Subject: Robot arms for the rice seedling centres

We are the provincial agriculture department and equip public seedling centres by open tender. Lifting sown trays by hand fills the whole season, and the centres no longer find people for it. We need a four-axis palletizing robot arm with a tray gripper, 300 a year. A middle price is right: bids that meet the list are ranked on cost, and extras earn nothing.

Trays are 600 × 300 mm and 30 mm high, and come off the line in stacks of three weighing 15 kg, at 800 trays an hour. The wet soil lies open, so they must travel level within 1 degree, and must not fall if power or air fails. The arm is rated for 25 kg, gripper included. It should reach 1.7 m from its turning axis and, at 1.5 m, set trays down anywhere from 150 mm to 1 m above the floor. It must swing at least 220 degrees, turn alternate layers by a quarter, and repeat within 1 mm.

Roof beams hang at 2.2 m. Between seasons the robot is moved on forks of 100 × 40 mm, so keep it under 400 kg complete. Some sites have plinths 150 mm high, which its base must fit: eight M16 bolts on a 500 mm circle, in pairs 15 degrees apart on the diagonals. Elsewhere it stands on the floor. Our other tools have twelve M6 screws on a 106 mm circle. Each site has 400 V three-phase and air at 6 bar. The control cabinet is a separate lot.

The halls are wet and full of soil dust; we ask for IP54. Power is cut every night, and the arm must know its position in the morning. If the control fails, something solid must stop the arm. Our own fitters do the servicing, with bearings and seals from local dealers.

You are a machine builder whose boring head ends at 100 mm and who cannot grind gear teeth. Please offer something you can make yourselves.

The designer's answer:

**What the trays ask**

The stack weighs 15 kg and the rating is 25 kg, so the gripper may weigh 10 kg. At 800 trays an hour in threes, a lift may take 13.5 s. That is not hurried; the long arm sets the loads.

I put the shoulder 225 mm ahead of the waist axis and 415 mm above the base, which stands on a 150 mm pedestal, as high as the plinths. The lower arm is 860 mm, the forearm 775 mm, and the tool axis lies 125 mm beyond the wrist. With the lower arm 70° forward and the forearm level, reach is 225 + 808 + 775 + 125 = 1,933 mm. At 1.5 m, with the forearm 8° up, a tray's underside reaches 1,135 mm. A 700 mm lower arm would end near 950 mm, short of the metre asked for.

**Keeping wet soil level**

A fifth, hidden servo could hold the wrist level. It would weigh less than a linkage, but it adds a drive and more cable, and one control fault tips the soil. I use two passive parallelograms instead. A rear rod ties the turret to a plate at the elbow, and an upper rod ties that plate to the wrist. The tipping moment is (25 × 0.125 + 14 × 0.11) × 9.81 = 46 N m, so with the forearm level the upper rod carries 46 / 0.15 = 310 N.

The rods are S355 tube, 25 mm outside and 17 mm inside. The longer one buckles at about 42 kN. Each has a right-hand and a left-hand M24 × 1.5 thread, so one turn changes its length by 3 mm, and a twelfth of a turn of the upper rod trims the tool by about 0.1°.

The front cranks stand 39.8° above level. If the forearm rises that far, the upper rod lines up with them and holds nothing. No stop on a single axis prevents this, because shoulder and elbow together set the forearm's tilt. I therefore put a stop pin on the forearm that meets a lug on the level elbow plate at 20°. The rod's lever there is still 234 × sin 19.8° = 79 mm.

The same two axes could fold the forearm down onto the tool's motor. A second pin, 170 mm from the elbow, therefore meets a lug behind the plate's front spoke at 73° below level, 3° past the controller's limit. It passes outside the first lug. If one pin served both ways, its lower lug would strike the lower arm when that leans back.

**Where the elbow motor sits**

A motor and reducer on the turret with a push rod would take 20 kg off the elbow and save the shoulder 20 × 9.81 × 0.81 = 160 N m. It needs a third linkage and a second drive crowded round the shoulder. I first check whether the plain layout carries itself. The rods carry the tool's offset, so at full reach the shoulder holds ((25 + 14) × 1.58 + 35 × 1.0 + 55 × 0.4 + 9 × 0.81) × 9.81 = 1,235 N m, or about 1,340 with rods, harness and the lower tilt stop. A 3 kW motor of 14.3 N m on a 125.21:1 cycloidal reducer gives 1,400 N m rated and 4,000 peak. At the 1.7 m asked, with at most 1.35 and 0.95 for 1.58 and 1.0, it needs 1,235, so the motor stays at the elbow and no counterweight is needed.

The elbow needs ((25 + 14) × 0.775 + 35 × 0.2) × 9.81 = 365 N m; 1.5 kW on 145.61:1 is rated at 600. The tool axis has 750 W on 81:1, rated at 150 N m. The waist takes the shoulder's motor again. At full reach the inertia is about 230 kg m², so its 980 N m gives 240°/s².

Each reducer's own bearings carry its joint. The waist's is the tight one. Arm and turret tip it with about 1,720 N m standing still, and it may bear 2,450. The controller therefore ramps the shoulder at no more than 220°/s² at full reach. With the rods, that adds some 800 N m, which is a little too much, so this limit must still be lowered, with the elbow's ramp worked in.

**Cables through a turning waist**

A motor on the waist axis would push eleven lines outside, where they would wrap round the turret. I set it aside and drive a hollow reducer through 27 and 94 teeth, 128:1 in all. The loom rises through an acetal liner of 42 mm bore and twists over 385 mm between two clips. Seven lines go on in one conduit, which they fill to 47%. We cannot grind teeth, so both gears are thinned by 0.12 mm to run as hardened. That play is 0.24 / 94 / 36.75 × 1,933 = 0.13 mm at the tool.

The gripper's hose keeps its slack in a 390 mm pan on the gripper's frame, where a loop rolls as the tool turns.

**Castings, and what they ask**

Base, turret, lower arm and elbow plate are sand-cast ductile iron. At 300 a year a die would not pay, and welding these closed rooms would take more labour. Forearm and wrist are A356, because their mass hangs furthest out. Most cast walls have 1.5° or 2° of draft, and machined faces get 3 mm of stock. Seats over 100 mm are beyond our boring head, so they are honed where a hone has room, those of one axis in one holding. Taken as a plain box with 9 mm walls, the lower arm's narrow middle sees under 30 MPa at the shoulder's 4,000 N m.

The pedestal is welded S235. An emergency stop may tip the waist with 4,900 N m. With the arm askew, that pulls one floor anchor with 4,900 / 4 × √(1 / 0.21² + 1 / 0.285²) = 7.2 kN. Each floor's concrete must be checked for it. Small round pieces are turned, and plates are laser-cut.

**Holding trays that cannot be sucked**

Vacuum cups find only loose soil, so two jaws close on the trays' ends and hook 34 mm under them. Each opens by 72 mm, which clears the tray by 38. A 32 mm cylinder pulls with 691 mm² × 0.6 MPa = 415 N. With one tray on the hooks, that bends the 8 mm jaw to about 70 MPa across its windows, before the peaks at their corners; 5052-H32 yields at about 190. Fatigue there must be worked out. The valves stay put without power, and check valves on the cylinders hold the air if a tube tears off.

**Something solid**

The waist turning at 136°/s at full reach holds ½ × 230 × 2.37² = 650 J. A stiff stop would pass that shock into the castings. I make its 30 mm pin of soft S355, without a notch. At nominal yield its full plastic moment is 1.6 kN m, so it folds at about 35 kN and takes the energy in some 23° of bend. It brakes the waist with 35 kN × 0.17 m = 5,950 N m; if the drive still pushes with its peak of 2,450, the bend grows by 5,950 / 3,500 to some 40°, and the spinning rotor adds to that. A crash test must show that the pin then neither breaks nor slips over the base's stop. Shoulder and elbow have stiff 42CrMo4 pins with polyurethane sleeves. Stopping the shoulder's 440 J within 7 mm of sleeve takes over 60 kN; pins and lugs must be sized for that.

**Building and servicing it**

The waist reducer goes into the turret, and the turret comes down over the cable tube in the base. Drives, lower arm, forearm and wrist follow. The rods go on with the forearm a little below level, so that both tilt pins stand on the right side of their lugs. They are then trimmed and locked. Harness and gripper come last.

Gauge pins of 8 mm set the axes' zeros. Spring-applied brakes hold the arm, and a lithium cell keeps the encoders' counts overnight. Rod and pivot bearings are sealed 6004, 6005 and NA4905.

**Check against the brief**

- 25 kg payload: met at 1.7 m, 1,235 of 1,400 N m. At full reach the shoulder has only about 4% in hand, and the gripper is just under its 10 kg; arm and gripper must be weighed.
- Reach 1.7 m: met, 1,933 mm. Trays from 150 mm to 1 m at 1.5 m: met, up to 1,135 mm; at 150 mm lower arm and forearm stand at 53° of their 70°.
- Swing 220°: met, 260°. Quarter turns: met, 360° each way.
- 800 trays an hour: I estimate under 10 s a lift; to be tested.
- Level within 1°, repeat within 1 mm: to be tested.
- IP54: not shown. Dust can pass the turret's open arches and the cable liner to the bare battery board, which must be covered before the test.
- Beams at 2.2 m: met, 1.87 m with the forearm on its upper stop.
- Under 400 kg: met, 358 kg. Forks: met, 106 × 52 mm clear.
- Plinth and tool patterns (500 and 106 mm circles), 400 V and 6 bar: met.
- Trays held without power or air: provided for; to be tested.
- Position kept overnight: provided for; to be tested.
- Solid stops: missed in part. Waist, shoulder, elbow and the forearm's tilt both ways have them, to be tested; the tool's turn and this gripper's two limits, named below, have none. The tool makes two full turns, so a plain lug would stop it too soon, and the hose lies round its flange. A stop that lets both turns pass, or a shorter range with a plain one, must be worked out clear of the hose before release; the model doesn't have it yet.
- Dealers' bearings and seals: met for the linkage and shaft seals. The reducers, with their main bearings, come from their maker. May your fitters change these whole, with spares from that maker?
- Made ourselves, 300 a year: not shown. A hone has no room in the blind seats of the carriers, the 130 mm motors and the elbow stub, 4 to 7 mm deep; another way must be found.
- Price: not costed; it must be before we bid.

Some weak spots stay open. A crash on either tilt stop may dent the elbow plate's outer 6005 and strains the rod bracket's joint, so pin, linkage and bearings are checked afterwards. That bearing and that joint must first be sized for it. Until the tool's turn has its stop, only the controller limits it. The controller must also keep this gripper's axis 800 mm from the waist and the forearm at most 8° up, or the open jaws can strike the arm. This gripper needs solid stops there too, which the model lacks.

design.py (build123d, millimetres) builds the pieces and their assembly, and ends with product, the parts list, where each made piece names the folder of its shop programs. Part 1 of 5:

FILE: design.py
"""Four-axis palletizing robot, 25 kg, on its pedestal and with a gripper for seedling trays."""

import functools
import math
from bisect import bisect
from itertools import accumulate
from typing import NamedTuple

from build123d import *


# ---------------------------------------------------------------- shop sizes
PITCH = {3: 0.5, 4: 0.7, 5: 0.8, 6: 1, 8: 1.25, 10: 1.5, 12: 1.75, 16: 2}
CLEAR = {3: 3.4, 4: 4.5, 5: 5.5, 6: 6.6, 8: 9, 10: 11, 12: 13.5, 16: 18}
CAP_HEAD = {3: (5.5, 2.5), 4: (7, 3), 5: (8.5, 4), 6: (10, 5), 8: (13, 6), 10: (16, 8), 12: (18, 10), 16: (24, 14)}  # ISO 4762: head, key
DRAFT = 2  # degrees, on all castings
STOCK = 3  # cast on faces that are machined
LEAD = 0.8  # lead-in chamfer of seats, spigots and shaft ends
PLAY = 0.04  # off a spigot in its H7 seat
PILOT_PLAY = 0.03  # off the h7 spigot of a motor or reducer in its honed H7 seat: an input gear is within 0.03 of its reducer's axis
TIGHT = 0.02  # interference of a pressed dowel or ring
JOURNAL_FIT = 0.01  # a ground journal is so much over (k5) or under (g6) its bearing's bore
POINT = 0.3  # length of a drill's point, in diameters
EDGE_BREAK = 0.4  # milled on the open edges of large plates and faced pads; the model leaves it out


class Holes(NamedTuple):
    """A pattern of holes that go down from a plane. kind: drill, tap or ream; head: a counterbore (d, depth) or a countersink (d,); gallery: how deep the core drill runs on."""

    plane: Plane
    spots: list
    d: float
    depth: float
    kind: str = "drill"
    through: bool = False
    head: tuple = ()
    fine: float = 0
    gallery: float = 0

    @property
    def pitch(self):
        return self.fine or PITCH[self.d]

    @property
    def core(self):
        return round(self.d - self.pitch + 0.001, 1) if self.kind == "tap" else round(self.d - 0.2, 1) if self.kind == "ream" else self.d

    @property
    def drilled(self):
        return self.gallery or self.depth + (2 * self.pitch if self.kind == "tap" else 1.5 if self.kind == "ream" else 0)

    def places(self, lift=0):
        return [self.plane.location * Pos(x, y, lift) for x, y in self.spots]


class Seat(NamedTuple):
    """A stepped bore that goes down from a plane: (diameter, depth) of each step."""

    plane: Plane
    steps: list


class Pad(NamedTuple):
    """A machined face: all that stands over the plane inside the outline, up to height, is cut away."""

    plane: Plane
    rounds: list
    height: float = 8


class Slot(NamedTuple):
    """A slot for a dowel that stands beside a pilot. It points at the plane's origin: the pilot centres, and the dowel only clocks."""

    plane: Plane
    spot: tuple
    depth: float

    @property
    def rounds(self):
        apart = math.hypot(*self.spot)
        return [(*(v * (apart + end * DOWEL_FLOAT) / apart for v in self.spot), (DOWEL_D + DOWEL_PLAY) / 2) for end in (-1, 1)]


def top(z, x=0, y=0):
    return Plane((x, y, z), (1, 0, 0), (0, 0, 1))


def under(z, x=0, y=0):
    return Plane((x, y, z), (1, 0, 0), (0, 0, -1))


def near(y, x=0, z=0):
    return Plane((x, y, z), (1, 0, 0), (0, -1, 0))


def far(y, x=0, z=0):
    return Plane((x, y, z), (1, 0, 0), (0, 1, 0))


def radial(plane, r, angle, height):
    """The plane that faces outward, at that radius, angle and height about the plane's z."""
    return Plane(plane.location * Rot(0, 0, angle) * Pos(r, 0, height) * Rot(0, 90, 0))


def polar(r, angle):
    return r * math.cos(math.radians(angle)), r * math.sin(math.radians(angle))


def ring(count, d, start=0):
    return [polar(d / 2, start + 360 * k / count) for k in range(count)]


def flipped(spots):
    """The same spots, seen from the other side."""
    return [(x, -y) for x, y in spots]


def corners(dx, dy, x=0, y=0):
    return [(x + i * dx / 2, y + j * dy / 2) for i, j in ((1, 1), (-1, 1), (-1, -1), (1, -1))]


def oblong(w, h, r, x=0, y=0):
    return [(*spot, r) for spot in corners(w - 2 * r, h - 2 * r, x, y)]


def disc(d, x=0, y=0):
    return [(x, y, d / 2)]


def turn(rounds, angle):
    return [(*polar(math.hypot(c[0], c[1]), math.degrees(math.atan2(c[1], c[0])) + angle), *c[2:]) if isinstance(c, tuple) else c for c in rounds]


CENTRE = [(0, 0)]

# ---------------------------------------------------------------- axes
PEDESTAL_H = 150
J2_X, J2_Z = 225, 415  # shoulder, from the waist axis and the mounting face
LOWER_ARM, FOREARM = 860, 775
J4_X, FLANGE_Z = 125, -110  # tool flange, from the wrist pivot
REAR_CRANK, FRONT_CRANK = (-300, 62), (180, 150)  # short sides of the two parallelograms
ROD_Y = -140
WAIST_POSE, ELBOW_POSE, TOOL_POSE = 12, -18, -12
WAIST_RANGE, SHOULDER_RANGE, ELBOW_RANGE, TOOL_RANGE = (-130, 130), (-35, 70), (-70, 75), (-360, 360)
OVERRUN = 3  # degrees from the end of a range to its stop
TILT_LOW, TILT_STOP = -70, 20  # the forearm's angle to the level: the controller's lowest, and the stop short of the upper rod's dead point
ZERO_POSE = 65  # shoulder and elbow are mastered at this angle, waist and tool at 0, with Ø8 gauge pins
PAYLOAD = 25


# ---------------------------------------------------------------- motors and reducers
class Frame(NamedTuple):
    """A servo motor's flange and shaft."""

    side: float
    flange: float
    spigot: float
    spigot_h: float
    pcd: float
    screw: int
    shaft: float
    shaft_l: float
    brake_l: float
    encoder_l: float
    key_l: float


class Reducer(NamedTuple):
    """A cycloidal reducer: z = 0 is the mounting face of its case, the motor lies toward +z."""

    d: float
    flange: float
    pcd: float
    count: int
    screw: int
    spigot: float
    spigot_h: float
    nose: float
    nose_h: float
    carrier: float
    length: float
    bore: float
    spots: list
    tap: int
    pin: tuple
    ratio: float


FRAME_130 = Frame(130, 12, 110, 5, 145, 8, 22, 55, 48, 34, 40)  # 130 servo frame: Ø110 spigot, 4 M8 on Ø145
FRAME_80 = Frame(80, 8, 70, 3, 90, 6, 19, 35, 36, 30, 25)  # 80 servo frame: Ø70 spigot, 4 M6 on Ø90
STATOR_3KW, STATOR_1KW5, STATOR_750W = 130, 96, 80
KEY_W, KEY_OUT, KEY_END = 6, 2.5, 3  # DIN 6885 key: how far it stands out, and lies from the shaft's end
SOCKET_D, SOCKET_H, PLUG_L = 23, 18, 48  # M23 motor sockets

LENS_ANGLES = (90, 210, 330)
SHOULDER_SPOTS = [polar(r, a + b) for a in LENS_ANGLES for r, steps in ((73, (-24, -8, 8, 24)), (52, (-12, 12))) for b in steps]
FLANGE_SPOTS = [*corners(59, 41), (32.5, 0), (-32.5, 0)]
FLANGE_PIN, DOWEL_D, DOWEL_IN = [(0, -32.5)], 8, 8  # a dowel clocks each carrier, and stands so far into it
DOWEL_PLAY, DOWEL_FLOAT = 0.03, 1  # its room across the slot that takes it
RV_WAIST = Reducer(250, 24, 233, 14, 10, 199, 10, 199, 15, 176, 47, 74, ring(9, 142), 12, polar(71, 180), 36.75)  # RV-100C
RV_SHOULDER = Reducer(238, 24, 218, 16, 10, 190, 45, 190, 12, 178, 42, 26, SHOULDER_SPOTS, 10, polar(62, 30), 125.21)  # RV-160N
RV_ELBOW = Reducer(183, 18, 168, 16, 8, 140, 32, 140, 18, 130, 42, 26, ring(9, 100, 90), 10, polar(50, 270), 145.61)  # RV-60N
RV_TOOL = Reducer(145, 20, 133, 16, 6, 105, 12, 120, 24, 100, 48, 32, FLANGE_SPOTS, 10, flipped(FLANGE_PIN)[0], 81)  # RV-20E: 16 M6 in the case, 6 M10 in the carrier
CORD, GROOVE_W, GROOVE_H = 2.5, 3.4, 1.9  # O-rings in the reducers' faces
SEAL_130, SEAL_80, SEAL_TUBE = (40, 55, 8), (30, 42, 7), (55, 70, 8)  # lip seals: shaft, outside, width
INPUT_130, INPUT_80 = 90, 60  # end of an input shaft, from the motor's face
B6004, B6005, B6815 = (20, 42, 12), (25, 47, 12), (75, 95, 10)  # bearings: bore, outside, width
NA4905, NEEDLE_PRESS = (25, 42, 17), 0.04  # needle bearing, and its interference in a P7 seat
GREASE_D, GREASE_PITCH, GREASE_L = 10, 1, 8  # DIN 906 plug
STOP_D, STOP_L, STOP_SHANK, STOP_PRESS, SLEEVE_D = 36, 34, (32, 25), 0.05, 50  # stop pins, their pressed shanks and their buffers
FUSE_D, FUSE_L, FUSE_SHANK, FUSE_SLEEVE = 30, 55, 50, (40, 26)  # the waist's stop pin, which is soft and bends in a crash, and the buffer on its tip
FUSE_TAP = Holes(top(FUSE_L), CENTRE, 10, 16, "tap")  # for a puller
TILT_PIN_D, TILT_SHANK, TILT_SLEEVE = 30, 70, (40, 26)  # the forearm's two stop pins, and the buffers on their tips
WAIST_STOP_R, SHOULDER_STOP_R, ELBOW_STOP_R, TILT_STOP_R = 170, 150, 119, 123
WAIST_ZERO, SHOULDER_ZERO_R, ELBOW_ZERO_R, ZERO_DEPTH = [(-138, 0)], 143, 111, 12  # holes for the gauge pins
LID_GASKET, PANEL_GASKET = 1, 1.2  # free; a washer in each screw hole stops them at its own thickness
WASHER = {4: (4.3, 9, 0.8), 5: (5.3, 10, 1), 8: (8.4, 16, 1.6), 16: (17, 30, 3)}  # ISO 7089: bore, outside, thickness
LUG_T, EARTH_WASHER = 1, (5.3, 10, 0.6)  # a DIN 6798 washer lies between each earth lug and bare metal

# ---------------------------------------------------------------- cables and what holds them
LOOM = {  # each cable's diameter and its place across the waist; those after the fourth go on in the conduit
    "J1 power": (13, -7, -8), "J1 encoder": (6, -14.5, -1), "J2 power": (13, 7, -8), "J2 encoder": (6, 14.5, -1),
    "J3 power": (11.5, -8, 5.5), "J3 encoder": (6, -4, 13.5), "J4 power": (9.5, 2.5, 3), "J4 encoder": (6, 10.5, 4),
    "air": (8, 7.5, 11), "signals": (5, 0.5, 10.5), "earth": (3, 0.5, 15.5),
}
HARNESS, HARNESS_Y = list(LOOM)[4:], 5  # the conduit's cables, and their middle in the loom
CONDUIT_D, CONDUIT_BORE, CONDUIT_THREAD = 34.5, 29, 36  # corrugated conduit NW29, which they fill to 47%
FITTING_HEX, FITTING_D, FITTING_L, FITTING_FLOOR = 41, 43, 22, 4  # its fittings: across flats, and the socket
FITTING_NECK, KNEE_R, KNEE_ANGLE, KNEE_TURN = 4, 22, 45, 28  # the forearm's fitting is bent away from the elbow, low enough to pass behind the lower arm, and turned so far upward
HOSE_D = 16  # braided sleeve with the gripper's four tubes and signal lead
LOOM_D, HOSE_GUIDE_D = 35, 20  # bores of the P-clips that grip the loom and that guide the hose
BAND_W, BAND_T, TAB_T, TAB_L = 20, 3, 2, 13  # DIN 3016 P-clips for M8: band with its lining, tab, and bore to screw


def case_spots(unit):
    return ring(unit.count, unit.pcd, 180 / unit.count)


def motor_spots(frame):
    return ring(4, frame.pcd, 45)


def motor_seat(plane, frame, seal, depth):
    """Pilot of a motor, seat of the lip seal under it, and the way for the input shaft."""
    return Seat(plane, [(frame.spigot, frame.spigot_h + 1), (seal[1], frame.spigot_h + 3 + seal[2]), (seal[0] + 6, depth)])


def grease_holes(plane, spots, depth):
    return Holes(plane, spots, GREASE_D, depth, "tap", True, fine=GREASE_PITCH)


def grease_drain(plane, r, angle, height, end):
    """A plugged gallery from the rim at r inward to the radius end, on the output side of a reducer."""
    return Holes(radial(plane, r, angle, height), CENTRE, GREASE_D, GREASE_L + 4, "tap", fine=GREASE_PITCH, gallery=r - end)


def pin_holes(plane, spots, depth=DOWEL_IN + 2):
    return Holes(plane, spots, DOWEL_D, depth, "ream")


def dowel_slot(plane, unit):
    return Slot(plane, flipped([unit.pin])[0], DOWEL_IN + 2)


def rim_pin_hole(plane, r, angle, height):
    depth = DOWEL_IN + 2
    return Holes(radial(plane, r, angle, height), CENTRE, DOWEL_D, depth, "ream", gallery=depth + 0.5)


def lug_angles(first, last, stop_r, width):
    """The two lugs for a stop pin that works between those angles."""
    aside = OVERRUN + math.degrees(math.asin((SLEEVE_D + width) / 2 / stop_r))
    return round(first - aside), round(last + aside)


# ---------------------------------------------------------------- pedestal
STAND, STAND_T = 480, 20
LEG, LEG_WALL, RAIL_H, TUBE_R = 60, 4, 40, 6
FOOT_L, FOOT_W, FOOT_T, FOOT_OUT, ANCHOR_X, ANCHOR_D = 150, 100, 15, 35, 40, 18
ANCHOR_H, ANCHOR_NUT = 40, (24, 14.8)  # M16 floor anchors, drawn from the floor up
STAND_DRAIN = Holes(top(STAND_T), ring(2, 220), CLEAR[6], STAND_T, through=True)  # under the base; they also hold the plate on the mill
LEG_L, RAIL_L, LEG_AT = PEDESTAL_H - STAND_T - FOOT_T, STAND - 2 * LEG, (STAND - LEG) / 2

# ---------------------------------------------------------------- base (z = 0 on the pedestal)
BASE_W, BASE_T, BASE_CORNER = 442.5, 24, 38
BOLT_SPOTS = [polar(250, 45 + 90 * k + half) for k in range(4) for half in (-7.5, 7.5)]  # 8 x Ø18 on Ø500
STAND_TAPS = Holes(top(STAND_T), BOLT_SPOTS, 16, STAND_T, "tap", True)
CONE_R, CONE_H, NECK_R, NECK_H, CUP_R, CUP_Z, DECK_Z = 153, 90, 137, 148, 129, 109, 88
RIB_ANGLES, RIB_T, RIB_R = (27, -27, 145, -145), 12, 224
BOX_X, BOX_W, BOX_H, BOX_WALL, BOX_RIM = -265, 174, 142, 10, 16
HATCH_W, HATCH_H, HATCH_Z = 128, 92, 70
STOP_X, STOP_Z, STOP_W = -122, 118, round(2 * polar(WAIST_STOP_R, WAIST_RANGE[1] + OVERRUN)[1] - FUSE_SLEEVE[0])  # shoulders that meet the tip of the waist's stop pin
FORK_X, FORK_PAD_Y, FORK_PAD_W, FORK_Z, FORK_PITCH = 87.5, 148, 34, 60, 28
WAIST_Z = 151  # the turret's underside
CARRIER_Z = WAIST_Z - RV_WAIST.length
TUBE_D, TUBE_BORE, TUBE_COLLAR, TUBE_TOP, TUBE_PRESS = 55, 47, 60, 242, 0.08  # cable tube
TUBE_TAPER, SUN_BORE = (2.5, 8), 59  # the tube's tip finds the lip seal wherever the sun's bore lets it lie
LINER_BORE, LINER_HEAD, LINER_FLARE, LINER_Z, LINER_PRESS = 42, (50, 5), 3, 82, 0.1  # plastic lining that stands out of both ends of the tube
LOOM_POST_L, LOOM_POST_AT, LOOM_SLOPE = 55, (-168, 98), 25  # carries the loom's fixed clip in the connector box
LOOM_POST_Y = BOX_W / 2 - BOX_WALL - 2  # the box's inner wall
BASE_LOOM = Holes(far(BOX_W / 2 + 1, *LOOM_POST_AT), CENTRE, CLEAR[8], BOX_WALL + 3, through=True, head=(18,))
BASE_SOLE = Pad(under(0), oblong(580, 470, 10, -30))
BASE_RIM = Pad(top(NECK_H), disc(310))
BASE_SEAT = Seat(top(CUP_Z), [(RV_WAIST.carrier, CUP_Z - CARRIER_Z), (TUBE_D, CUP_Z - DECK_Z + STOCK + 1)])
BASE_BOLTS = Holes(top(BASE_T), BOLT_SPOTS, CLEAR[16], BASE_T, through=True, head=(32, 1))
BASE_DOWELS = Holes(top(BASE_T), ring(4, 500, 45), DOWEL_D, BASE_T + STOCK, through=True)  # pilots for the dowels that are reamed on site
BASE_CARRIER = Holes(under(DECK_Z - STOCK), RV_WAIST.spots, CLEAR[12], CARRIER_Z - DECK_Z + STOCK, through=True, head=(20, STOCK))
BASE_JACKS = Holes(under(DECK_Z - STOCK), ring(6, 96), 8, CUP_Z - DECK_Z + STOCK, "tap", True)  # to press the reducer off its seat
BASE_SLOT, BASE_ZERO = dowel_slot(top(CARRIER_Z), RV_WAIST), pin_holes(top(NECK_H), WAIST_ZERO, ZERO_DEPTH)
DRAIN_ANGLE, DRAIN_R, DRAIN_Z = 20, 33.5, 95  # old grease leaves between the cable tube and the carrier's O-ring
BASE_SUMP = Holes(top(CARRIER_Z), [polar(DRAIN_R, DRAIN_ANGLE)], 5, CARRIER_Z - DRAIN_Z)
BASE_DRAIN = grease_drain(top(0), NECK_R + 1, DRAIN_ANGLE, DRAIN_Z, DRAIN_R + 0.5)
EARTH_ANGLE, EARTH_BOSS = 220, (18, 5)  # under the deck, spot-faced and left bare
BASE_EARTH = Holes(under(DECK_Z - STOCK - EARTH_BOSS[1]), [polar(70, EARTH_ANGLE)], 5, 12, "tap", head=(22, 2))
HATCH = Plane((BOX_X, 0, HATCH_Z), (0, -1, 0), (-1, 0, 0))
BASE_HATCH = Pad(HATCH, oblong(200, 170, 10), 10)
HATCH_SPOTS = corners(152, 112) + [(0, 58), (0, -58)]
BASE_HATCH_TAPS = Holes(HATCH, HATCH_SPOTS, 5, 10, "tap")
FORK_PLANES = [near(-FORK_PAD_Y, z=FORK_Z), Plane((0, FORK_PAD_Y, FORK_Z), (-1, 0, 0), (0, 1, 0))]
BASE_FORK_PADS = [Pad(plane, oblong(60, 78, 2, x, 7)) for plane in FORK_PLANES for x in (FORK_X, -FORK_X)]
FORK_SPOTS = corners(2 * FORK_X, FORK_PITCH)
BASE_FORK_TAPS = [Holes(plane, FORK_SPOTS, 10, 19, "tap") for plane in FORK_PLANES]

# fork pockets
POCKET_L, POCKET_W, POCKET_H, POCKET_WALL, POCKET_ACCESS = 220, 120, 60, 4, 19
ARM_L, ARM_T, ARM_H, ARM_OFFSET = 60, 30, 50, 5
DECK_T, DECK_L, DECK_FLAP, DECK_SCREW, DECK_PITCH = 2.5, 52, 56, 46, 24
POCKET_BOLTS = Holes(near(POCKET_W / 2 - POCKET_WALL), FORK_SPOTS, CLEAR[10], POCKET_WALL, through=True)
POCKET_PORTS = Holes(near(-POCKET_W / 2), FORK_SPOTS, POCKET_ACCESS, POCKET_WALL, through=True)
POCKET_EYE = Holes(top(POCKET_H / 2), [(0, 30)], 8, POCKET_WALL, through=True)
ARM_BORES = Holes(near(-ARM_L), [(-ARM_OFFSET, FORK_PITCH / 2), (-ARM_OFFSET, -FORK_PITCH / 2)], CLEAR[10], ARM_L, through=True)
ARM_TAPS = Holes(Plane((ARM_T / 2, -DECK_SCREW, 0), (0, 1, 0), (1, 0, 0)), [(0, DECK_PITCH / 2), (0, -DECK_PITCH / 2)], 6, 9.5, "tap")

# connector plate
PANEL_W, PANEL_H, PANEL_T = 168, 132, 6
INLET_AT, INLET_CUT, INLET_PITCH = (0, 22), (82, 35), (103, 32)  # Han 16B bulkhead housing
AIR_AT, EARTH_AT, GLAND_D = (48, -31), (50, -9), 16
BOARD_AT, BOARD_W, BOARD_H, BOARD_T, BOARD_PITCH, BOARD_LIFT = (-16, -21), 88, 42, 1.6, (80, 34), 8
HOLDER_PEGS, PEG_D = [(23.2, 3), (-23.2, 15)], 2.6  # the cell holder's pegs
PANEL_INLET = Holes(top(PANEL_T), corners(*INLET_PITCH, *INLET_AT), 4, PANEL_T, "tap", True)
PANEL_BOARD = Holes(top(PANEL_T), corners(*BOARD_PITCH, *BOARD_AT), 3, PANEL_T, "tap", True)
PANEL_EARTH = Holes(top(PANEL_T), [EARTH_AT], 5, PANEL_T, "tap", True)
PANEL_AIR = Holes(top(PANEL_T), [AIR_AT], GLAND_D, PANEL_T, "tap", True, fine=1.5)

# ---------------------------------------------------------------- turret (z = 0 on the pedestal)
SKIRT_R, SKIRT_Z, STEP_R, STEP_Z, ROOF_Z = 148, 215, 122, 237, 245
WALL_NEAR, WALL_FAR, TURRET_WALL = -58, 33, 10
DRUM_R, JOINT_Y, MOTOR_Y, MOTOR_BOSS = 130, -62, 50, 186  # the elbow has the same two faces
UPRIGHT = [(-68, 200, 10), (125, 192, 10), (J2_X, J2_Z, DRUM_R), (-18, 335, 60)]
UPRIGHT_ROOM = [(-58, 248, 10), (178, 248, 10), (214, 277, 8), -130, (93, 457, 8), (-18, 335, 50)]
ROOM_FLOOR = UPRIGHT_ROOM[0][1] - UPRIGHT_ROOM[0][2]
ARCH = [(-12, 255, 7), (48, 255, 7), (18, 278, 37)]
SIDE_ARCH = [(78, 256, 7), (102, 256, 7), (90, 282, 19)]
WINDOW_AT, WINDOW = (82, 292), (64, 62, 16)  # for the cables of the waist's and the shoulder's motor
FAR_WINDOW = oblong(*WINDOW, *WINDOW_AT)
BUNG_T, BUNG_OVER, BUNG_GRIP, BUNG_SLIT = 12, 1.5, 1, 0.8  # slit rubber that fills the window and grips the cables
BUNG_WAYS = [(x, y, d) for (x, y), (d, _, _) in zip(((14, 14), (-14, 14), (14, -14), (-14, -14)), LOOM.values())]  # place and diameter of each cable
MODULE, PINION_TEETH, WHEEL_TEETH, BACKLASH = 2, 27, 94, 0.12  # the teeth are hardened as hobbed, and not ground
WAIST_MOTOR_ANGLE, WAIST_MOTOR_Z, WAIST_BOSS_R = 105, 242, 86
WAIST_MOTOR = polar(MODULE * (PINION_TEETH + WHEEL_TEETH) / 2, WAIST_MOTOR_ANGLE)
GEAR_ROOM_Z, CEILING_Z = 183, 213
WHEEL_Z, WHEEL_T, WHEEL_BORE = 189, 16, 80
WHEEL_BOLTS = Holes(top(WHEEL_T), ring(6, 96), CLEAR[5], WHEEL_T, through=True)
PINION_T, PINION_L, PINION_HUB, KEYWAY = 20, 45, 40, 2.8
PINION_TAP = Holes(Plane((PINION_HUB / 2, 0, 35), (0, 1, 0), (1, 0, 0)), CENTRE, 6, 9, "tap", True)
NOSE_R, NOSE_H = 32, 54
NOSE = [(WAIST_STOP_R, 0, NOSE_R), (112, 66, 10), (112, -66, 10)]  # its flanks run out into the skirt
LOOM_CLIP = near(LOOM_D / 2 + BAND_T, LOOM_D / 2 + TAB_L, 266)  # boss for the loom's turning clip, which lies on the waist axis
LUG_Y, LUG_OVER, LUG_REAMED = -96, 8, 30  # stop lugs reach to 4 from the lower arm, and so far past the pin's radius
SHOULDER_LUG_W, SHOULDER_LUG_YS, DRUM_FACE_D = 40, (-20, 0), 255
SHOULDER_LUGS = lug_angles(90 - SHOULDER_RANGE[1], 90 - SHOULDER_RANGE[0], SHOULDER_STOP_R, SHOULDER_LUG_W)
BRACKET_Y, BRACKET_AT = -70, (6, 363)
BRACKET_SPOTS, BRACKET_DOWELS = corners(40, 38), [(0, 19), (0, -19)]
OUTLET_AT, OUTLET, OUTLET_T, OUTLET_SPOTS = (150, 258), (60, 58), 4, corners(46, 44)
OUTLET_PORT = Holes(top(OUTLET_T), CENTRE, CONDUIT_THREAD, OUTLET_T, "tap", True, fine=1.5)
SHOULDER_FACE, SHOULDER_BACK, WAIST_FACE = near(JOINT_Y, J2_X, J2_Z), far(MOTOR_Y, J2_X, J2_Z), top(WAIST_MOTOR_Z, *WAIST_MOTOR)
TURRET_SOLE = Pad(under(WAIST_Z), oblong(390, 330, 10, 23), 10)
TURRET_WAIST_SEAT = Seat(under(WAIST_Z), [(RV_WAIST.spigot, GEAR_ROOM_Z - WAIST_Z + 1)])
TURRET_SUN_SEAT = Seat(under(CEILING_Z), [(B6815[1], B6815[2]), (84, B6815[2] + 2), (SEAL_TUBE[1], B6815[2] + 2 + SEAL_TUBE[2]), (TUBE_D + 3, 36)])
TURRET_WAIST_TAPS = Holes(under(WAIST_Z), case_spots(RV_WAIST), 10, 19, "tap")
TURRET_STOP_SEAT = Seat(under(WAIST_Z, WAIST_STOP_R), [(FUSE_D, FUSE_SHANK)])
TURRET_STOP_VENT = Holes(radial(top(0, WAIST_STOP_R), NOSE_R, 0, WAIST_Z + FUSE_SHANK - 1), CENTRE, 3, NOSE_R - FUSE_D / 2 + 2)
TURRET_LOOM_TAP = Holes(far(WALL_FAR, LOOM_CLIP.origin.X, LOOM_CLIP.origin.Z), CENTRE, 8, WALL_FAR - LOOM_CLIP.origin.Y, "tap", True)
TURRET_DRAIN = Holes(far(WALL_FAR, OUTLET_AT[0], ROOM_FLOOR + 3), CENTRE, CLEAR[6], TURRET_WALL + 6)  # water that comes in at the arches leaves the cable room here
TURRET_WAIST_ZERO = [pin_holes(under(WAIST_Z), WAIST_ZERO, LUG_REAMED), Holes(top(SKIRT_Z + 2), WAIST_ZERO, CLEAR[8], SKIRT_Z + 2 - WAIST_Z - LUG_REAMED + 1)]
TURRET_MOTOR_PAD = Pad(WAIST_FACE, oblong(200, 166, 11, 0, 17), 12)
TURRET_PINION_SEAT = Seat(WAIST_FACE, [(FRAME_130.spigot, FRAME_130.spigot_h + 1), (64, 20)])  # open for the pinion: the motor's own oil seal shuts the gear room
TURRET_MOTOR_TAPS = Holes(WAIST_FACE, motor_spots(FRAME_130), 8, 15, "tap")
TURRET_LEDGE = Pad(top(SKIRT_Z, y=-SKIRT_R), oblong(200, 52, 11), 25)  # flat for the grease plugs and the vise
TURRET_GREASE = grease_holes(top(SKIRT_Z), [(20, -133), (-20, -133)], 11)
FIXTURE_R, FIXTURE_ANGLES = 138, (40, 165, -150, -50)  # holes that hold it on the mill
TURRET_FIXTURE = Holes(top(SKIRT_Z + 2), [polar(FIXTURE_R, angle) for angle in FIXTURE_ANGLES], CLEAR[6], SKIRT_Z + 2 - WAIST_Z + STOCK, through=True)
TURRET_DRUM_PAD = Pad(SHOULDER_FACE, disc(DRUM_FACE_D), 6)
TURRET_DRUM_SEAT = Seat(SHOULDER_FACE, [(RV_SHOULDER.spigot, 34)])
TURRET_DRUM_TAPS = Holes(SHOULDER_FACE, case_spots(RV_SHOULDER), 10, 19, "tap")
SHOULDER_ZERO = [polar(SHOULDER_ZERO_R, SHOULDER_LUGS[0])]
TURRET_SHOULDER_ZERO = [pin_holes(near(LUG_Y, J2_X, J2_Z), SHOULDER_ZERO, LUG_REAMED), Holes(far(SHOULDER_LUG_YS[0], J2_X, J2_Z), flipped(SHOULDER_ZERO), CLEAR[8], SHOULDER_LUG_YS[0] - LUG_Y - LUG_REAMED + 1)]
TURRET_BRACKET_PAD = Pad(near(BRACKET_Y, *BRACKET_AT), oblong(100, 92, 11))
TURRET_BRACKET_TAPS = Holes(TURRET_BRACKET_PAD.plane, BRACKET_SPOTS, 8, 22, "tap", True)
TURRET_BRACKET_DOWELS = Holes(TURRET_BRACKET_PAD.plane, BRACKET_DOWELS, DOWEL_D - TIGHT, 14, "ream")
TURRET_OUTLET_PAD = Pad(near(JOINT_Y, *OUTLET_AT), oblong(OUTLET[0] + 12, OUTLET[1] + 12, 11), 6)
TURRET_OUTLET = Holes(TURRET_OUTLET_PAD.plane, CENTRE, CONDUIT_THREAD + 1, 16, through=True)
TURRET_OUTLET_TAPS = Holes(TURRET_OUTLET_PAD.plane, OUTLET_SPOTS, 4, 8, "tap")
TURRET_BACK_PAD = Pad(SHOULDER_BACK, disc(200))
TURRET_BACK_SEAT = motor_seat(SHOULDER_BACK, FRAME_130, SEAL_130, 28)
TURRET_BACK_TAPS = Holes(SHOULDER_BACK, motor_spots(FRAME_130), 8, 15, "tap")
TURRET_BACK_GREASE = grease_holes(far(WALL_FAR, J2_X, J2_Z), [(0, -108)], 12)

# ---------------------------------------------------------------- rod pins, eyes and rods
PIN_D, PIN_FLANGE, PIN_FLANGE_T, PIN_BOSS_L, PIN_GAP = 25, 54, 6, 50, 4
PIN_SPOTS = ring(3, 40, 60)
EYE_D, EYE_W, EYE_LIP, EYE_LIP_D, EYE_SHANK, EYE_L, EYE_THREAD_L = 60, 32, 3, 36, 31, 84, 32
CLIP_D, CLIP_T, CLIP_GROOVE = 44.5, 1.75, 2  # DIN 472 circlip for a Ø42 bore
PIN_SHOULDER, JOURNAL_L = PIN_BOSS_L + PIN_GAP + EYE_LIP, 2 * B6004[2] - 0.3
ROD_D, ROD_BORE, ROD_THREAD, ROD_PITCH, ROD_THREAD_L, ROD_IN, ROD_RELIEF = 25, 17, 24, 1.5, 40, 24, (21.7, 3)
NIPPLE_L, NIPPLE_SPIGOT = 60, (16.6, 14)  # threaded ends, welded into the rods' tubes
NIPPLE_COLLAR = (35, 12)
NIPPLE_FLATS = 30  # on the left-hand nipple's collar, for the spanner that turns the rod
EYE_TAP = Holes(Plane.YZ.offset(EYE_L), CENTRE, ROD_THREAD, EYE_THREAD_L, "tap", fine=ROD_PITCH)
EYE_SEAT = Seat(under(-EYE_W / 2), [(B6004[1], EYE_W - EYE_LIP), (EYE_LIP_D, EYE_W + 1)])
CLIP_Z = EYE_W / 2 - EYE_LIP - 2 * B6004[2]
ROD_END = EYE_L - ROD_IN  # from a pivot to the rod's end
REAR_TUBE_L, UPPER_TUBE_L = (centres - 2 * (ROD_END + NIPPLE_L) for centres in (LOWER_ARM, FOREARM))
LOCK_NUT = (36, 12)  # ISO 4035 M24 x 1.5: across flats, thickness


def pin_features(plane):
    """Seat of a rod pin, and the threads for its flange."""
    return Seat(plane, [(PIN_D, PIN_BOSS_L + 1)]), Holes(plane, PIN_SPOTS, 4, 10, "tap")


# rod bracket (in the turret's frame)
REAR_PIVOT = (J2_X + REAR_CRANK[0], J2_Z + REAR_CRANK[1])
BRACKET_T = 38
BRACKET_OUTLINE = [(36, 335, 8), (36, 390, 8), -110, (*REAR_PIVOT, 30), 300, (-28, 347, 20)]
BRACKET_BACK = Pad(far(BRACKET_Y, -30, 418), oblong(170, 200, 10))
BRACKET_BOSS = Pad(near(BRACKET_Y - PIN_BOSS_L, *REAR_PIVOT), disc(64))
BRACKET_PIN_SEAT, BRACKET_PIN_TAPS = pin_features(far(BRACKET_Y, *REAR_PIVOT))
BRACKET_BOLTS = Holes(near(BRACKET_Y - BRACKET_T, *BRACKET_AT), BRACKET_SPOTS, CLEAR[8], BRACKET_T, through=True, head=(14, 11))
BRACKET_PINS = Holes(far(BRACKET_Y, *BRACKET_AT), BRACKET_DOWELS, DOWEL_D, BRACKET_T, "ream", True)

# ---------------------------------------------------------------- lower arm (origin on the shoulder axis)
ARM_BACK, ARM_PARTING, ARM_FRONT, ARM_WALL = -100, -118, -186, 9
FOOT_R, HEAD_R = 110, 85
ARM_WIDTHS = [(-FOOT_R, FOOT_R), (45, 106), (150, 93), (245, 85), (400, 77), (555, 74), (680, 77), (790, 83), (LOWER_ARM + HEAD_R, HEAD_R)]
ARM_ROWS = [(z, -w, w, 3 - ARM_BACK, -ARM_FRONT, (5, 6), -ARM_PARTING) for z, w in ARM_WIDTHS]
FOOT_SCOOP = [(0, 0, 97), (36, 135, 12), (-36, 135, 12)]
HEAD_SCOOP = [(0, LOWER_ARM, 73), (-12, 790, 58), (-35, 711, 12), (35, 711, 12), (12, 790, 58)]
FOOT_FLOOR, HEAD_FLOOR, ARM_SEAT_Y = -128, -125, -122
FOOT_SLANT, HEAD_SLANT = ((172, ARM_FRONT), (-FOOT_R, -148)), ((688, ARM_FRONT), (LOWER_ARM + HEAD_R, -146))
CARRIER_Y = JOINT_Y - RV_SHOULDER.length
LENS = [(59, -48, 9), 86, (59, 48, 9), 84]
SCOOP_RIB, SCOOP_RING = (7, 3), (164, 4)  # ribs between the foot's three pockets, and the ring round the stub
SCOOP_POCKETS = [(114, 72), (735, 64)]  # in the side walls of both scoops: height, and how far from the middle they end
PASSAGE_W, PASSAGE_Y = 78, -176  # from each scoop into the hollow
CLAMP_X, CLAMP_PITCH, CLAMP, CLAMP_AXIS, CLAMP_EAR, CONDUIT_Y = 6, 52, (42, 18, 49), 28, 8, -147
# Each conduit clamp leans out of its scoop on a bent shelf, so that the loops clear the arm and bend no tighter than three diameters
SHELF_W, SHELF_T, SHELF_HEEL, SHELF_KNEE, SHELF_L, SHELF_ANGLE = 64, 2.5, 6, 11, 52, 45
SHELF_SEATS = [Plane((CLAMP_X, FOOT_FLOOR + 2, 137), (-1, 0, 0), (0, -1, 0)), near(HEAD_FLOOR + 2, CLAMP_X, 709)]
SHELF_TOP = Plane(Pos(0, SHELF_KNEE, SHELF_T) * Rot(SHELF_ANGLE, 0, 0) * Pos(0, SHELF_L, 0))
CLAMP_SPOTS = [(CLAMP_PITCH / 2, 0), (-CLAMP_PITCH / 2, 0)]
STUB_FLANGE, STUB_FLANGE_T, STUB_NECK, STUB_NECK_Y, STUB_SHOULDER = 126, 12, 44, -156, 31
ARM_FOOT_PAD, ARM_HEAD_PAD = Pad(far(ARM_BACK), disc(370)), Pad(far(ARM_BACK, z=LOWER_ARM), disc(310))
ARM_FOOT_SEAT = Seat(far(ARM_BACK), [(RV_SHOULDER.carrier, ARM_BACK - CARRIER_Y)])
ARM_HEAD_SEAT = Seat(far(ARM_BACK, z=LOWER_ARM), [(RV_ELBOW.carrier, ARM_BACK - CARRIER_Y)])
ARM_STOP_SEATS = [Seat(far(ARM_BACK, z=z), [(STOP_SHANK[0], 32)]) for z in (SHOULDER_STOP_R, LOWER_ARM - ELBOW_STOP_R)]
ARM_SLOTS = [dowel_slot(far(CARRIER_Y, z=z), unit) for z, unit in ((0, RV_SHOULDER), (LOWER_ARM, RV_ELBOW))]
ELBOW_LUG_W, ELBOW_LUG_YS = 36, (-38, 0)
ELBOW_LUGS = [-angle for angle in lug_angles(90 + ELBOW_RANGE[0], 90 + ELBOW_RANGE[1], ELBOW_STOP_R, ELBOW_LUG_W)]
ARM_ZEROS = [
    pin_holes(far(ARM_BACK - STOCK, z=z), flipped([polar(r, angle + ZERO_POSE)]), ZERO_DEPTH)
    for z, r, angle in ((0, SHOULDER_ZERO_R, SHOULDER_LUGS[0]), (LOWER_ARM, ELBOW_ZERO_R, ELBOW_LUGS[1]))
]
ARM_FIXTURE = Holes(far(ARM_BACK), [(48, -104), (-48, -104), (44, -756), (-44, -756)], CLEAR[6], ARM_BACK - FOOT_FLOOR, through=True)  # hold it on the mill
ARM_LENSES = [Pad(near(ARM_SEAT_Y), turn(LENS, angle), 12) for angle in LENS_ANGLES]
ARM_FOOT_BOLTS = Holes(near(ARM_SEAT_Y), SHOULDER_SPOTS, CLEAR[10], CARRIER_Y - ARM_SEAT_Y, through=True)
ARM_GREASE = grease_holes(near(FOOT_FLOOR - 5), CENTRE, CARRIER_Y - FOOT_FLOOR + 5)
ARM_SUMP = Holes(far(CARRIER_Y, z=LOWER_ARM), CENTRE, 8, 10)
ARM_DRAIN = grease_drain(near(0, z=LOWER_ARM), HEAD_R + 1, 190, 9 - CARRIER_Y, 0)
ARM_STUB_SEAT = Seat(near(HEAD_FLOOR - SCOOP_RING[1], z=LOWER_ARM), [(STUB_FLANGE, ARM_SEAT_Y - HEAD_FLOOR + SCOOP_RING[1])])
ARM_HEAD_BOLTS = Holes(near(ARM_SEAT_Y, z=LOWER_ARM), RV_ELBOW.spots, CLEAR[10], CARRIER_Y - ARM_SEAT_Y, through=True)
ARM_CLAMP_PADS = [Pad(seat, oblong(SHELF_W + 8, 24, 9, 0, 4), 12) for seat in SHELF_SEATS]
ARM_CLAMP_TAPS = [Holes(seat, CLAMP_SPOTS, 5, 10, "tap") for seat in SHELF_SEATS]
ARM_EARTH_PAD = Pad(near(ARM_SEAT_Y, CLAMP_X, 99), oblong(44, 20, 9), 12)  # left bare
ARM_EARTH = Holes(ARM_EARTH_PAD.plane, [(10, 0)], 5, 10, "tap")
STUB_BOLTS = Holes(top(STUB_FLANGE_T), RV_ELBOW.spots, CLEAR[10], STUB_FLANGE_T, through=True)

# ---------------------------------------------------------------- elbow plate (origin on the elbow axis)
PLATE_FACE, PLATE_BACK, PLATE_T, HUB_R, HUB_BACK = -210, -189, 19, 39, -160
SHIM_T, HUB_SHIM, WRIST_SHIM = 0.5, (37, 47), (25, 35)  # DIN 988 rings, picked to leave 0 to 0.1 of end play
HUB_SPACER_L = 14  # between the hub's ball bearing, which locates it, and its needle bearing on the side of the rods and the tilt stop
HUB_SPAN, HUB_LIP_D = B6005[2] + HUB_SPACER_L + NA4905[2], 35
PLATE_LUG_L, PLATE_LUG_W, PLATE_LUG_ANGLE = 44, 22, 112  # behind the middle spoke, for the tilt stop
LOW_STOP_R, LOW_LUG_W, LOW_LUG_ANGLE = 170, 16, 39  # behind the front spoke, for the lower tilt stop, whose pin passes outside the other lug
CAP_D, CAP_T, CAP_SPIGOT, CAP_BORE, CAP_ROOM = 72, 8, 3, 40, 9
CAP_SPOTS = ring(3, 60, 90)
PLATE_OUTLINE = [(0, 0, HUB_R + 1), -340, (*FRONT_CRANK, 31), 550, (*REAR_CRANK, 30), -500]
PLATE_WINDOWS = [[(-238, 76, 13), -545, (-50, 38, 10), (-87, 158, 9), 520], [(6, 66, 11), (38, 62, 10), -365, (128, 131, 8), (130, 153, 10), 520, (-28, 164, 12)]]
PLATE_PADS = [Pad(near(PLATE_FACE, *at), disc(d)) for at, d in ((REAR_CRANK, 64), (FRONT_CRANK, 64), ((0, 0), 84))]
PLATE_BACK_PADS = [Pad(far(PLATE_FACE + PIN_BOSS_L, *at), disc(64)) for at in (REAR_CRANK, FRONT_CRANK)]
PLATE_PINS = [pin_features(near(PLATE_FACE, *at)) for at in (REAR_CRANK, FRONT_CRANK)]
PLATE_SEAT = Seat(near(PLATE_FACE), [(B6005[1], CAP_SPIGOT + SHIM_T + B6005[2]), (NA4905[1] - NEEDLE_PRESS, CAP_SPIGOT + SHIM_T + HUB_SPAN), (HUB_LIP_D, HUB_BACK - PLATE_FACE + 1)])
PLATE_TOOLING = Holes(near(PLATE_BACK - PLATE_T), [(-190, 143), (60, 190), (-130, 32), (98, 80)], 4.5, PLATE_T, through=True)  # hold it on the mill
PLATE_CAP_TAPS = Holes(near(PLATE_FACE), CAP_SPOTS, 4, 10, "tap")
STUB_SEAT_Y = PLATE_FACE + CAP_SPIGOT + SHIM_T + HUB_SPAN
STUB_L = ARM_SEAT_Y - STUB_SEAT_Y + HUB_SPAN - 0.3
STUB_TAP = Holes(top(STUB_L), CENTRE, 10, 21, "tap")
PIN_TAP = Holes(under(-PIN_SHOULDER - JOURNAL_L), CENTRE, 8, 17, "tap")
CAP_BOLTS = Holes(top(CAP_T), CAP_SPOTS, CLEAR[4], CAP_T, through=True, head=(9,))
PIN_BOLTS = Holes(top(PIN_FLANGE_T), PIN_SPOTS, CLEAR[4], PIN_FLANGE_T, through=True, head=(9,))

# ---------------------------------------------------------------- forearm (origin on the elbow axis, x along it)
ROOT_R, SHANK_Y, FOREARM_WALL, TIP_R, CHEEK_Y, SLOT_Y, SLOT_X = 96, 44, 8, 39, 46, 30, 722
FOREARM_DEPTHS = [(50, 78), (100, 74), (280, 59), (490, 44), (700, 36), (FOREARM, 35)]
FOREARM_ROWS = [(x, -h, h, -SHANK_Y, SHANK_Y, 6, 0) for x, h in FOREARM_DEPTHS]
LID_Y, LID_T = 47, 4
ROOT_LID, TIP_LID = (198, 116, 62, 7), (637, 122, 42, 0)  # middle, length, width, height over the axis
LID_RIM, LID_INSET = (16, 11), 7
ROOT_LID_PORT = Holes(top(LID_T), [(22, 0)], CONDUIT_THREAD, LID_T, "tap", True, fine=1.5)
ROOT_LID_SPARE = Holes(top(LID_T), [(-22, -6)], GLAND_D, LID_T, "tap", True, fine=1.5)
TIP_LID_PORTS = Holes(top(LID_T), [(24, 0), (-24, 0)], GLAND_D, LID_T, "tap", True, fine=1.5)
TWIN_WAYS = [(-5, LOOM["J3 power"][0]), (8, LOOM["J3 encoder"][0])]  # the elbow motor's two cables in the far lid's gland
VALVE_X, VALVE_Z, VALVE_SLOPE, VALVE_FEET = 208, 74, 4.5, (190, 44)
VALVE_PLANE = Plane(Pos(VALVE_X, 0, VALVE_Z) * Rot(0, VALVE_SLOPE, 0))


def lid_spots(lid):
    return corners(lid[1] - 2 * LID_INSET, lid[2] - 2 * LID_INSET)


def lid_window(lid, x=0):
    return oblong(lid[1] - 2 * LID_RIM[0], lid[2] - 2 * LID_RIM[1], 8, x)


LID_PLANES = [(side(sign * LID_Y, lid[0], lid[3]), lid) for side, sign in ((near, -1), (far, 1)) for lid in (ROOT_LID, TIP_LID)]
FOREARM_LID_PADS = [Pad(plane, oblong(lid[1] + 10, lid[2] + 10, 11)) for plane, lid in LID_PLANES]
FOREARM_LID_TAPS = [Holes(plane, lid_spots(lid), 4, 9, "tap") for plane, lid in LID_PLANES]
FOREARM_ROOT_PAD, FOREARM_BACK_PAD = Pad(near(JOINT_Y), disc(2 * ROOT_R)), Pad(far(MOTOR_Y), disc(210))
FOREARM_ROOT_SEAT = Seat(near(JOINT_Y), [(RV_ELBOW.spigot, RV_ELBOW.spigot_h + 3)])
FOREARM_ROOT_TAPS = Holes(near(JOINT_Y), case_spots(RV_ELBOW), 8, 20, "tap")
ELBOW_ZERO = [polar(ELBOW_ZERO_R, ELBOW_LUGS[1])]
FOREARM_ZERO = [pin_holes(near(LUG_Y), ELBOW_ZERO, LUG_REAMED), Holes(far(ELBOW_LUG_YS[1]), flipped(ELBOW_ZERO), CLEAR[8], ELBOW_LUG_YS[1] - LUG_Y - LUG_REAMED + 1)]
FOREARM_BACK_SEAT = motor_seat(far(MOTOR_Y), FRAME_130, SEAL_130, 28)

FOREARM_BACK_TAPS = Holes(far(MOTOR_Y), motor_spots(FRAME_130), 8, 15, "tap")
CHEEKS = [near(-CHEEK_Y, FOREARM), far(CHEEK_Y, FOREARM)]
FOREARM_CHEEK_PADS = [Pad(plane, disc(88)) for plane in CHEEKS]
FOREARM_TIP_SEAT = Seat(CHEEKS[0], [(B6005[1], 2 * CHEEK_Y + 1)])
FOREARM_CAP_TAPS = [Holes(plane, CAP_SPOTS, 4, 10, "tap") for plane in CHEEKS]
FOREARM_VALVE_PADS = [Pad(VALVE_PLANE, oblong(44, 90, 11, side * VALVE_FEET[0] / 2)) for side in (-1, 1)]
FOREARM_VALVE_TAPS = Holes(VALVE_PLANE, corners(*VALVE_FEET), 5, 10, "tap")
FOREARM_HOLDS = [(96, 52), (96, -52), (713, 12), (713, -12)]  # holes that hold it on the mill
FOREARM_FIXTURE = [Holes(plane, FOREARM_HOLDS, CLEAR[6], SHANK_Y + 6, through=True) for plane in (near(-SHANK_Y - 5), far(SHANK_Y + 5))]
FOREARM_GUIDE_TAP = Holes(near(-SHANK_Y), FOREARM_HOLDS[2:3], 8, 18, "tap")  # one of them then takes the post of the hose's guide
HOSE_POST_L, HOSE_POST_STUD, HOSE_GUIDE_SLOPE = 35, 14, 30
FOREARM_GREASE = grease_holes(Plane(Rot(0, VALVE_SLOPE, 0)).offset(ROOT_R), [(0, 14)], 32)
TILT_PIN_ANGLE = PLATE_LUG_ANGLE - TILT_STOP - math.degrees(math.asin((TILT_SLEEVE[0] + PLATE_LUG_W) / 2 / TILT_STOP_R))
TILT_PIN_AT, TILT_PIN_L = polar(TILT_STOP_R, TILT_PIN_ANGLE), LUG_Y - PLATE_BACK - PIN_GAP
TILT_BOSS = turn([(TILT_STOP_R + 3, 0, 26), (80, 28, 6), (80, -28, 6)], TILT_PIN_ANGLE)
FOREARM_TILT_SEAT = Seat(near(LUG_Y, *TILT_PIN_AT), [(TILT_PIN_D, TILT_SHANK)])
FOREARM_TILT_VENT = Holes(far(0, *TILT_PIN_AT), CENTRE, CLEAR[8], -LUG_Y - TILT_SHANK, through=True)  # also the way for a drift
LOW_PIN_ANGLE = LOW_LUG_ANGLE - TILT_LOW + OVERRUN + math.degrees(math.asin((TILT_SLEEVE[0] + LOW_LUG_W) / 2 / LOW_STOP_R))
LOW_PIN_AT = polar(LOW_STOP_R, LOW_PIN_ANGLE)
LOW_BOSS = turn([(LOW_STOP_R + 3, 0, 26), (80, 24, 6), (80, -24, 6)], LOW_PIN_ANGLE)
FOREARM_LOW_SEAT = FOREARM_TILT_SEAT._replace(plane=near(LUG_Y, *LOW_PIN_AT))
FOREARM_LOW_VENT = FOREARM_TILT_VENT._replace(plane=far(0, *LOW_PIN_AT))

# valve box (origin on the valve pads)
VALVE_L, VALVE_W, VALVE_T, HOOD_H, HOOD_T, HOOD_GAP, POST_PITCH = 256, 86, 8, 80, 2, 1, 150
MANIFOLD, MANIFOLD_FOOT, MANIFOLD_PITCH = (110, 60, 58), 22, 96
HOOD_PORT_Z, HOOD_PORT_Y, HOOD_PORT_D = 22, 19, 22
HOOD_STAYS = [(114, 58), (114, 9)]  # tie the two side flaps together
STAY_L = VALVE_W - 2 * HOOD_T
VALVE_BOLTS = Holes(top(VALVE_T), corners(*VALVE_FEET), CLEAR[5], VALVE_T, through=True)
VALVE_POSTS = Holes(top(VALVE_T), [(POST_PITCH / 2, 0), (-POST_PITCH / 2, 0)], 5, VALVE_T, "tap", True)
VALVE_TAPS = Holes(top(VALVE_T), [(MANIFOLD_PITCH / 2, 0), (-MANIFOLD_PITCH / 2, 0)], 5, VALVE_T, "tap", True)

# ---------------------------------------------------------------- wrist (origin on its pivot)
HORN_Y, HORN_T, WRIST_R, WRIST_SOLE_Z, TOOL_MOTOR_Z = -82, 20, 74.5, -40, 6
HORN_OUTLINE = [(62, -33, 12), (176, -33, 12), (*FRONT_CRANK, 31), (47, 24, 25)]
HORN_WINDOW = [(82, 26, 12), (114, 26, 12), (135, 76, 9)]
TONGUE = [(0, 0, 32), (80, -15, 10)]
TONGUE_Y, TONGUE_FACE, TONGUE_BOSS, SPACER_D = 21, 24, 42, 31
HORN_BACK_Y = ROD_Y + EYE_W / 2 + PIN_GAP + PIN_BOSS_L
TOOL_FACE, TOOL_BACK = under(WRIST_SOLE_Z, J4_X), top(TOOL_MOTOR_Z, J4_X)
WRIST_SOLE = Pad(TOOL_FACE, oblong(190, 200, 10, 0, 8), 12)
WRIST_SEAT = Seat(TOOL_FACE, [(RV_TOOL.spigot, 22)])
WRIST_TAPS = Holes(TOOL_FACE, case_spots(RV_TOOL), 6, 12, "tap")
WRIST_MOTOR_PAD = Pad(TOOL_BACK, oblong(112, 130, 11, 0, 20), 14)
WRIST_MOTOR_SEAT = motor_seat(TOOL_BACK, FRAME_80, SEAL_80, 26)
WRIST_MOTOR_TAPS = Holes(TOOL_BACK, motor_spots(FRAME_80), 6, 14, "tap")
WRIST_GREASE = grease_holes(TOOL_BACK, [(0, 46.5)], 25)
TOOL_ZERO_ANGLE = 45  # a gauge with two pins spans the wrist's and the flange's holes
WRIST_ZERO = rim_pin_hole(top(0, J4_X), WRIST_R, TOOL_ZERO_ANGLE, -10)
WRIST_TONGUE_PADS = [Pad(plane, oblong(56, 56, 2)) for plane in (near(-TONGUE_FACE), far(TONGUE_FACE))]
WRIST_SHAFT_SEAT = Seat(near(-TONGUE_FACE), [(B6005[0], 2 * TONGUE_FACE + 1)])
WRIST_HORN_PADS = [Pad(near(HORN_BACK_Y - PIN_BOSS_L, *FRONT_CRANK), disc(64)), Pad(far(HORN_BACK_Y, *FRONT_CRANK), oblong(66, 66, 2))]
WRIST_PIN_SEAT, WRIST_PIN_TAPS = pin_features(far(HORN_BACK_Y, *FRONT_CRANK))
WRIST_SET_TAP = Holes(under(-32), CENTRE, 8, 22, "tap", True)
WRIST_HOSE_TAP, HOSE_CLIP_SLOPE = Holes(near(HORN_Y - HORN_T / 2), [(64, -24)], 8, 16, "tap"), 25  # for the clip that grips the hose
SHAFT_L, SHAFT_FLAT, SHAFT_FLAT_L = 2 * (CHEEK_Y - CAP_SPIGOT), 11.5, 14
SPACER_L = CHEEK_Y - CAP_SPIGOT - B6005[2] - SHIM_T - TONGUE_FACE

# tool flange (z = 0 on its tool face): Ø125, 12 M6 on Ø106
FLANGE_D, FLANGE_T, FLANGE_PILOT, FLANGE_RECESS = 125, 25, 92, 3
FLANGE_WELL, FLANGE_DOWEL_L = 13, 40  # the carrier's screw heads lie in the pilot bore; one dowel clocks carrier, flange and tool
FLANGE_WEB = FLANGE_T - FLANGE_RECESS - FLANGE_WELL
TOOL_SPOTS = ring(12, 106)
FLANGE_TAPS = Holes(under(0), TOOL_SPOTS, 6, 12, "tap")
FLANGE_BOLTS = Holes(under(FLANGE_WELL), FLANGE_SPOTS, CLEAR[RV_TOOL.tap], FLANGE_WEB, through=True)
FLANGE_SLOT = Slot(under(FLANGE_WELL), RV_TOOL.pin, FLANGE_WEB)
FLANGE_ZERO = rim_pin_hole(top(0), FLANGE_D / 2, TOOL_ZERO_ANGLE, FLANGE_T / 2)
FLANGE_DRAIN = grease_holes(under(FLANGE_WELL), CENTRE, FLANGE_WEB)

# ---------------------------------------------------------------- gripper (z = 0 on the tool flange)
TRAY_L, JAW_STROKE, OVERTRAVEL = 600, 75, 3  # the jaws stand on a tray; without one they shut to 594, and open, each hook clears it by 38
JAW_RANGE = (-OVERTRAVEL, JAW_STROKE - OVERTRAVEL)
GRIP_W, GRIP_L, GRIP_T, GRIP_BORE, RING_BORE = 176, 570, 12, 48, 80
RING_PLAY = 0.06  # off the centring ring, which slides into flange and frame
BUSH_X, BUSH_YS, BUSH, BUSH_AXIS, BUSH_PITCH = 60, (246, 166), (50, 44, 38.5), 19, (36, 34)  # SC16UU blocks, two to a rod, which take a jaw's moment as a couple
BUSH_SPOTS = [spot for y in BUSH_YS for spot in corners(2 * BUSH_X, 2 * y)]
GUIDE_D, GUIDE_L = 16, 225
SHOE_D, SHOE_L, SHOE_FLOOR = 25, 26, 6  # a socket on each rod's end gives the jaw a wide seat
GUIDE_TAPS = [Holes(plane, CENTRE, 8, 18, "tap") for plane in (under(0), top(GUIDE_L))]
CYLINDER, CYLINDER_Y, CYLINDER_PITCH, CYLINDER_CAP = (45, 120, 45), 222, (34, 90), 14
PISTON_D, PISTON_L, PISTON_ROD, PISTON_THREAD, PISTON_PITCH, PISTON_NUT = 32, 16, 12, 10, 1.25, (16, 5)
PORT_XS, PORT_Z, PORT_D, PORT_L, PILOT_AT = (-12, 12), -30, 14, 30, (20, 12)  # both in the cap: the throttle that opens, the check valve that shuts
PORT_THREAD = (9.7, 0.907, 6)  # G1/8: diameter, pitch, length
SIGNAL_BOX, STACK_SENSOR, SENSOR_X, SENSOR_Y, SENSOR_PITCH = (180, 32, 32), (150, 14, 12), 68, 36, 16
PAN_D, PAN_H, PAN_T, PAN_CORNER, PAN_BORE = 390, 24, 1.5, 5, FLANGE_D + 2  # the hose's slack rolls in it between the flange and the rim
PAN_SPOTS, PAN_DRAINS = corners(132, 208), ring(4, 350, 45)
BLOCK, BLOCK_R, BLOCK_TURN, BLOCK_SPOTS = (36, 52, 30), 168, -8, [(13, -18), (-13, -18)]
BLOCK_PLANE = Plane(Rot(0, 0, BLOCK_TURN) * Pos(-BLOCK_R, 0, PAN_T))
BLOCK_INLET_Z, BLOCK_SPIGOT, BLOCK_SPIGOT_Y = 10, (24, 7), 8  # the hose comes in at its end, and the tubes leave through the pan's floor
BLOCK_TAPS = Holes(under(0), flipped(BLOCK_SPOTS), 5, 12, "tap")
PAN_HOLES = [
    Holes(top(PAN_T), PAN_SPOTS + PAN_DRAINS, CLEAR[5], PAN_T, through=True), Holes(BLOCK_PLANE, BLOCK_SPOTS, CLEAR[5], PAN_T, through=True),
    Holes(BLOCK_PLANE, [(0, BLOCK_SPIGOT_Y)], BLOCK_SPIGOT[0] + 1, PAN_T, through=True),
]
JAW_W, JAW_T, JAW_RADIUS, JAW_TOP, JAW_BOTTOM, JAW_HOOK = 180, 8, 12, 18, -206, 34  # the top edge is bent in like the hook
JAW_WINDOW, JAW_WINDOW_X, JAW_WINDOW_ZS = (52, 23, 7), 44, range(-55, -152, -48)
GUIDE_Z, PISTON_Z = -GRIP_T - BUSH_AXIS, -GRIP_T - CYLINDER[2] / 2
GRIP_WINDOWS = [
    disc(GRIP_BORE),
    *(window for side in (1, -1) for window in (oblong(90, 62, 12, 0, side * 103), oblong(56, 66, 10, 0, side * CYLINDER_Y))),
    *(oblong(28, 30, 10, x, y) for x, y in corners(2 * BUSH_X, sum(BUSH_YS))),
]
GRIP_SEAT = Seat(top(0), [(FLANGE_PILOT, FLANGE_RECESS)])
GRIP_BOLTS = Holes(top(0), TOOL_SPOTS, CLEAR[6], GRIP_T, through=True)
GRIP_SLOT = Slot(top(-FLANGE_RECESS), FLANGE_PIN[0], GRIP_T - FLANGE_RECESS)
GRIP_SINK = (11.2,)  # the screws lie flush under the pan
GRIP_BUSHES = Holes(top(0), [spot for x, y in BUSH_SPOTS for spot in corners(*BUSH_PITCH, x, y)], CLEAR[5], GRIP_T, through=True, head=GRIP_SINK)
GRIP_CYLINDERS = Holes(top(0), [spot for side in (1, -1) for spot in corners(*CYLINDER_PITCH, 0, side * CYLINDER_Y)], CLEAR[5], GRIP_T, through=True, head=GRIP_SINK)
GRIP_PAN = Holes(top(0), PAN_SPOTS, 5, GRIP_T, "tap", True)
GRIP_SENSORS = Holes(top(0), [(side * (SENSOR_X + step * SENSOR_PITCH / 2), side * SENSOR_Y) for side in (-1, 1) for step in (1, -1)], CLEAR[5], GRIP_T, through=True, head=GRIP_SINK)


# ================================================================ sketches and features
def arc(centre, a, b, way):
    """An arc from a to b about the centre, anticlockwise if way > 0."""
    start, end = (math.atan2(p.Y - centre.Y, p.X - centre.X) for p in (a, b))
    sweep = (end - start) % math.tau if way > 0 else -((start - end) % math.tau)
    return Edge.make_three_point_arc(a, centre + Vector(*polar((a - centre).length, math.degrees(start + sweep / 2))), b)
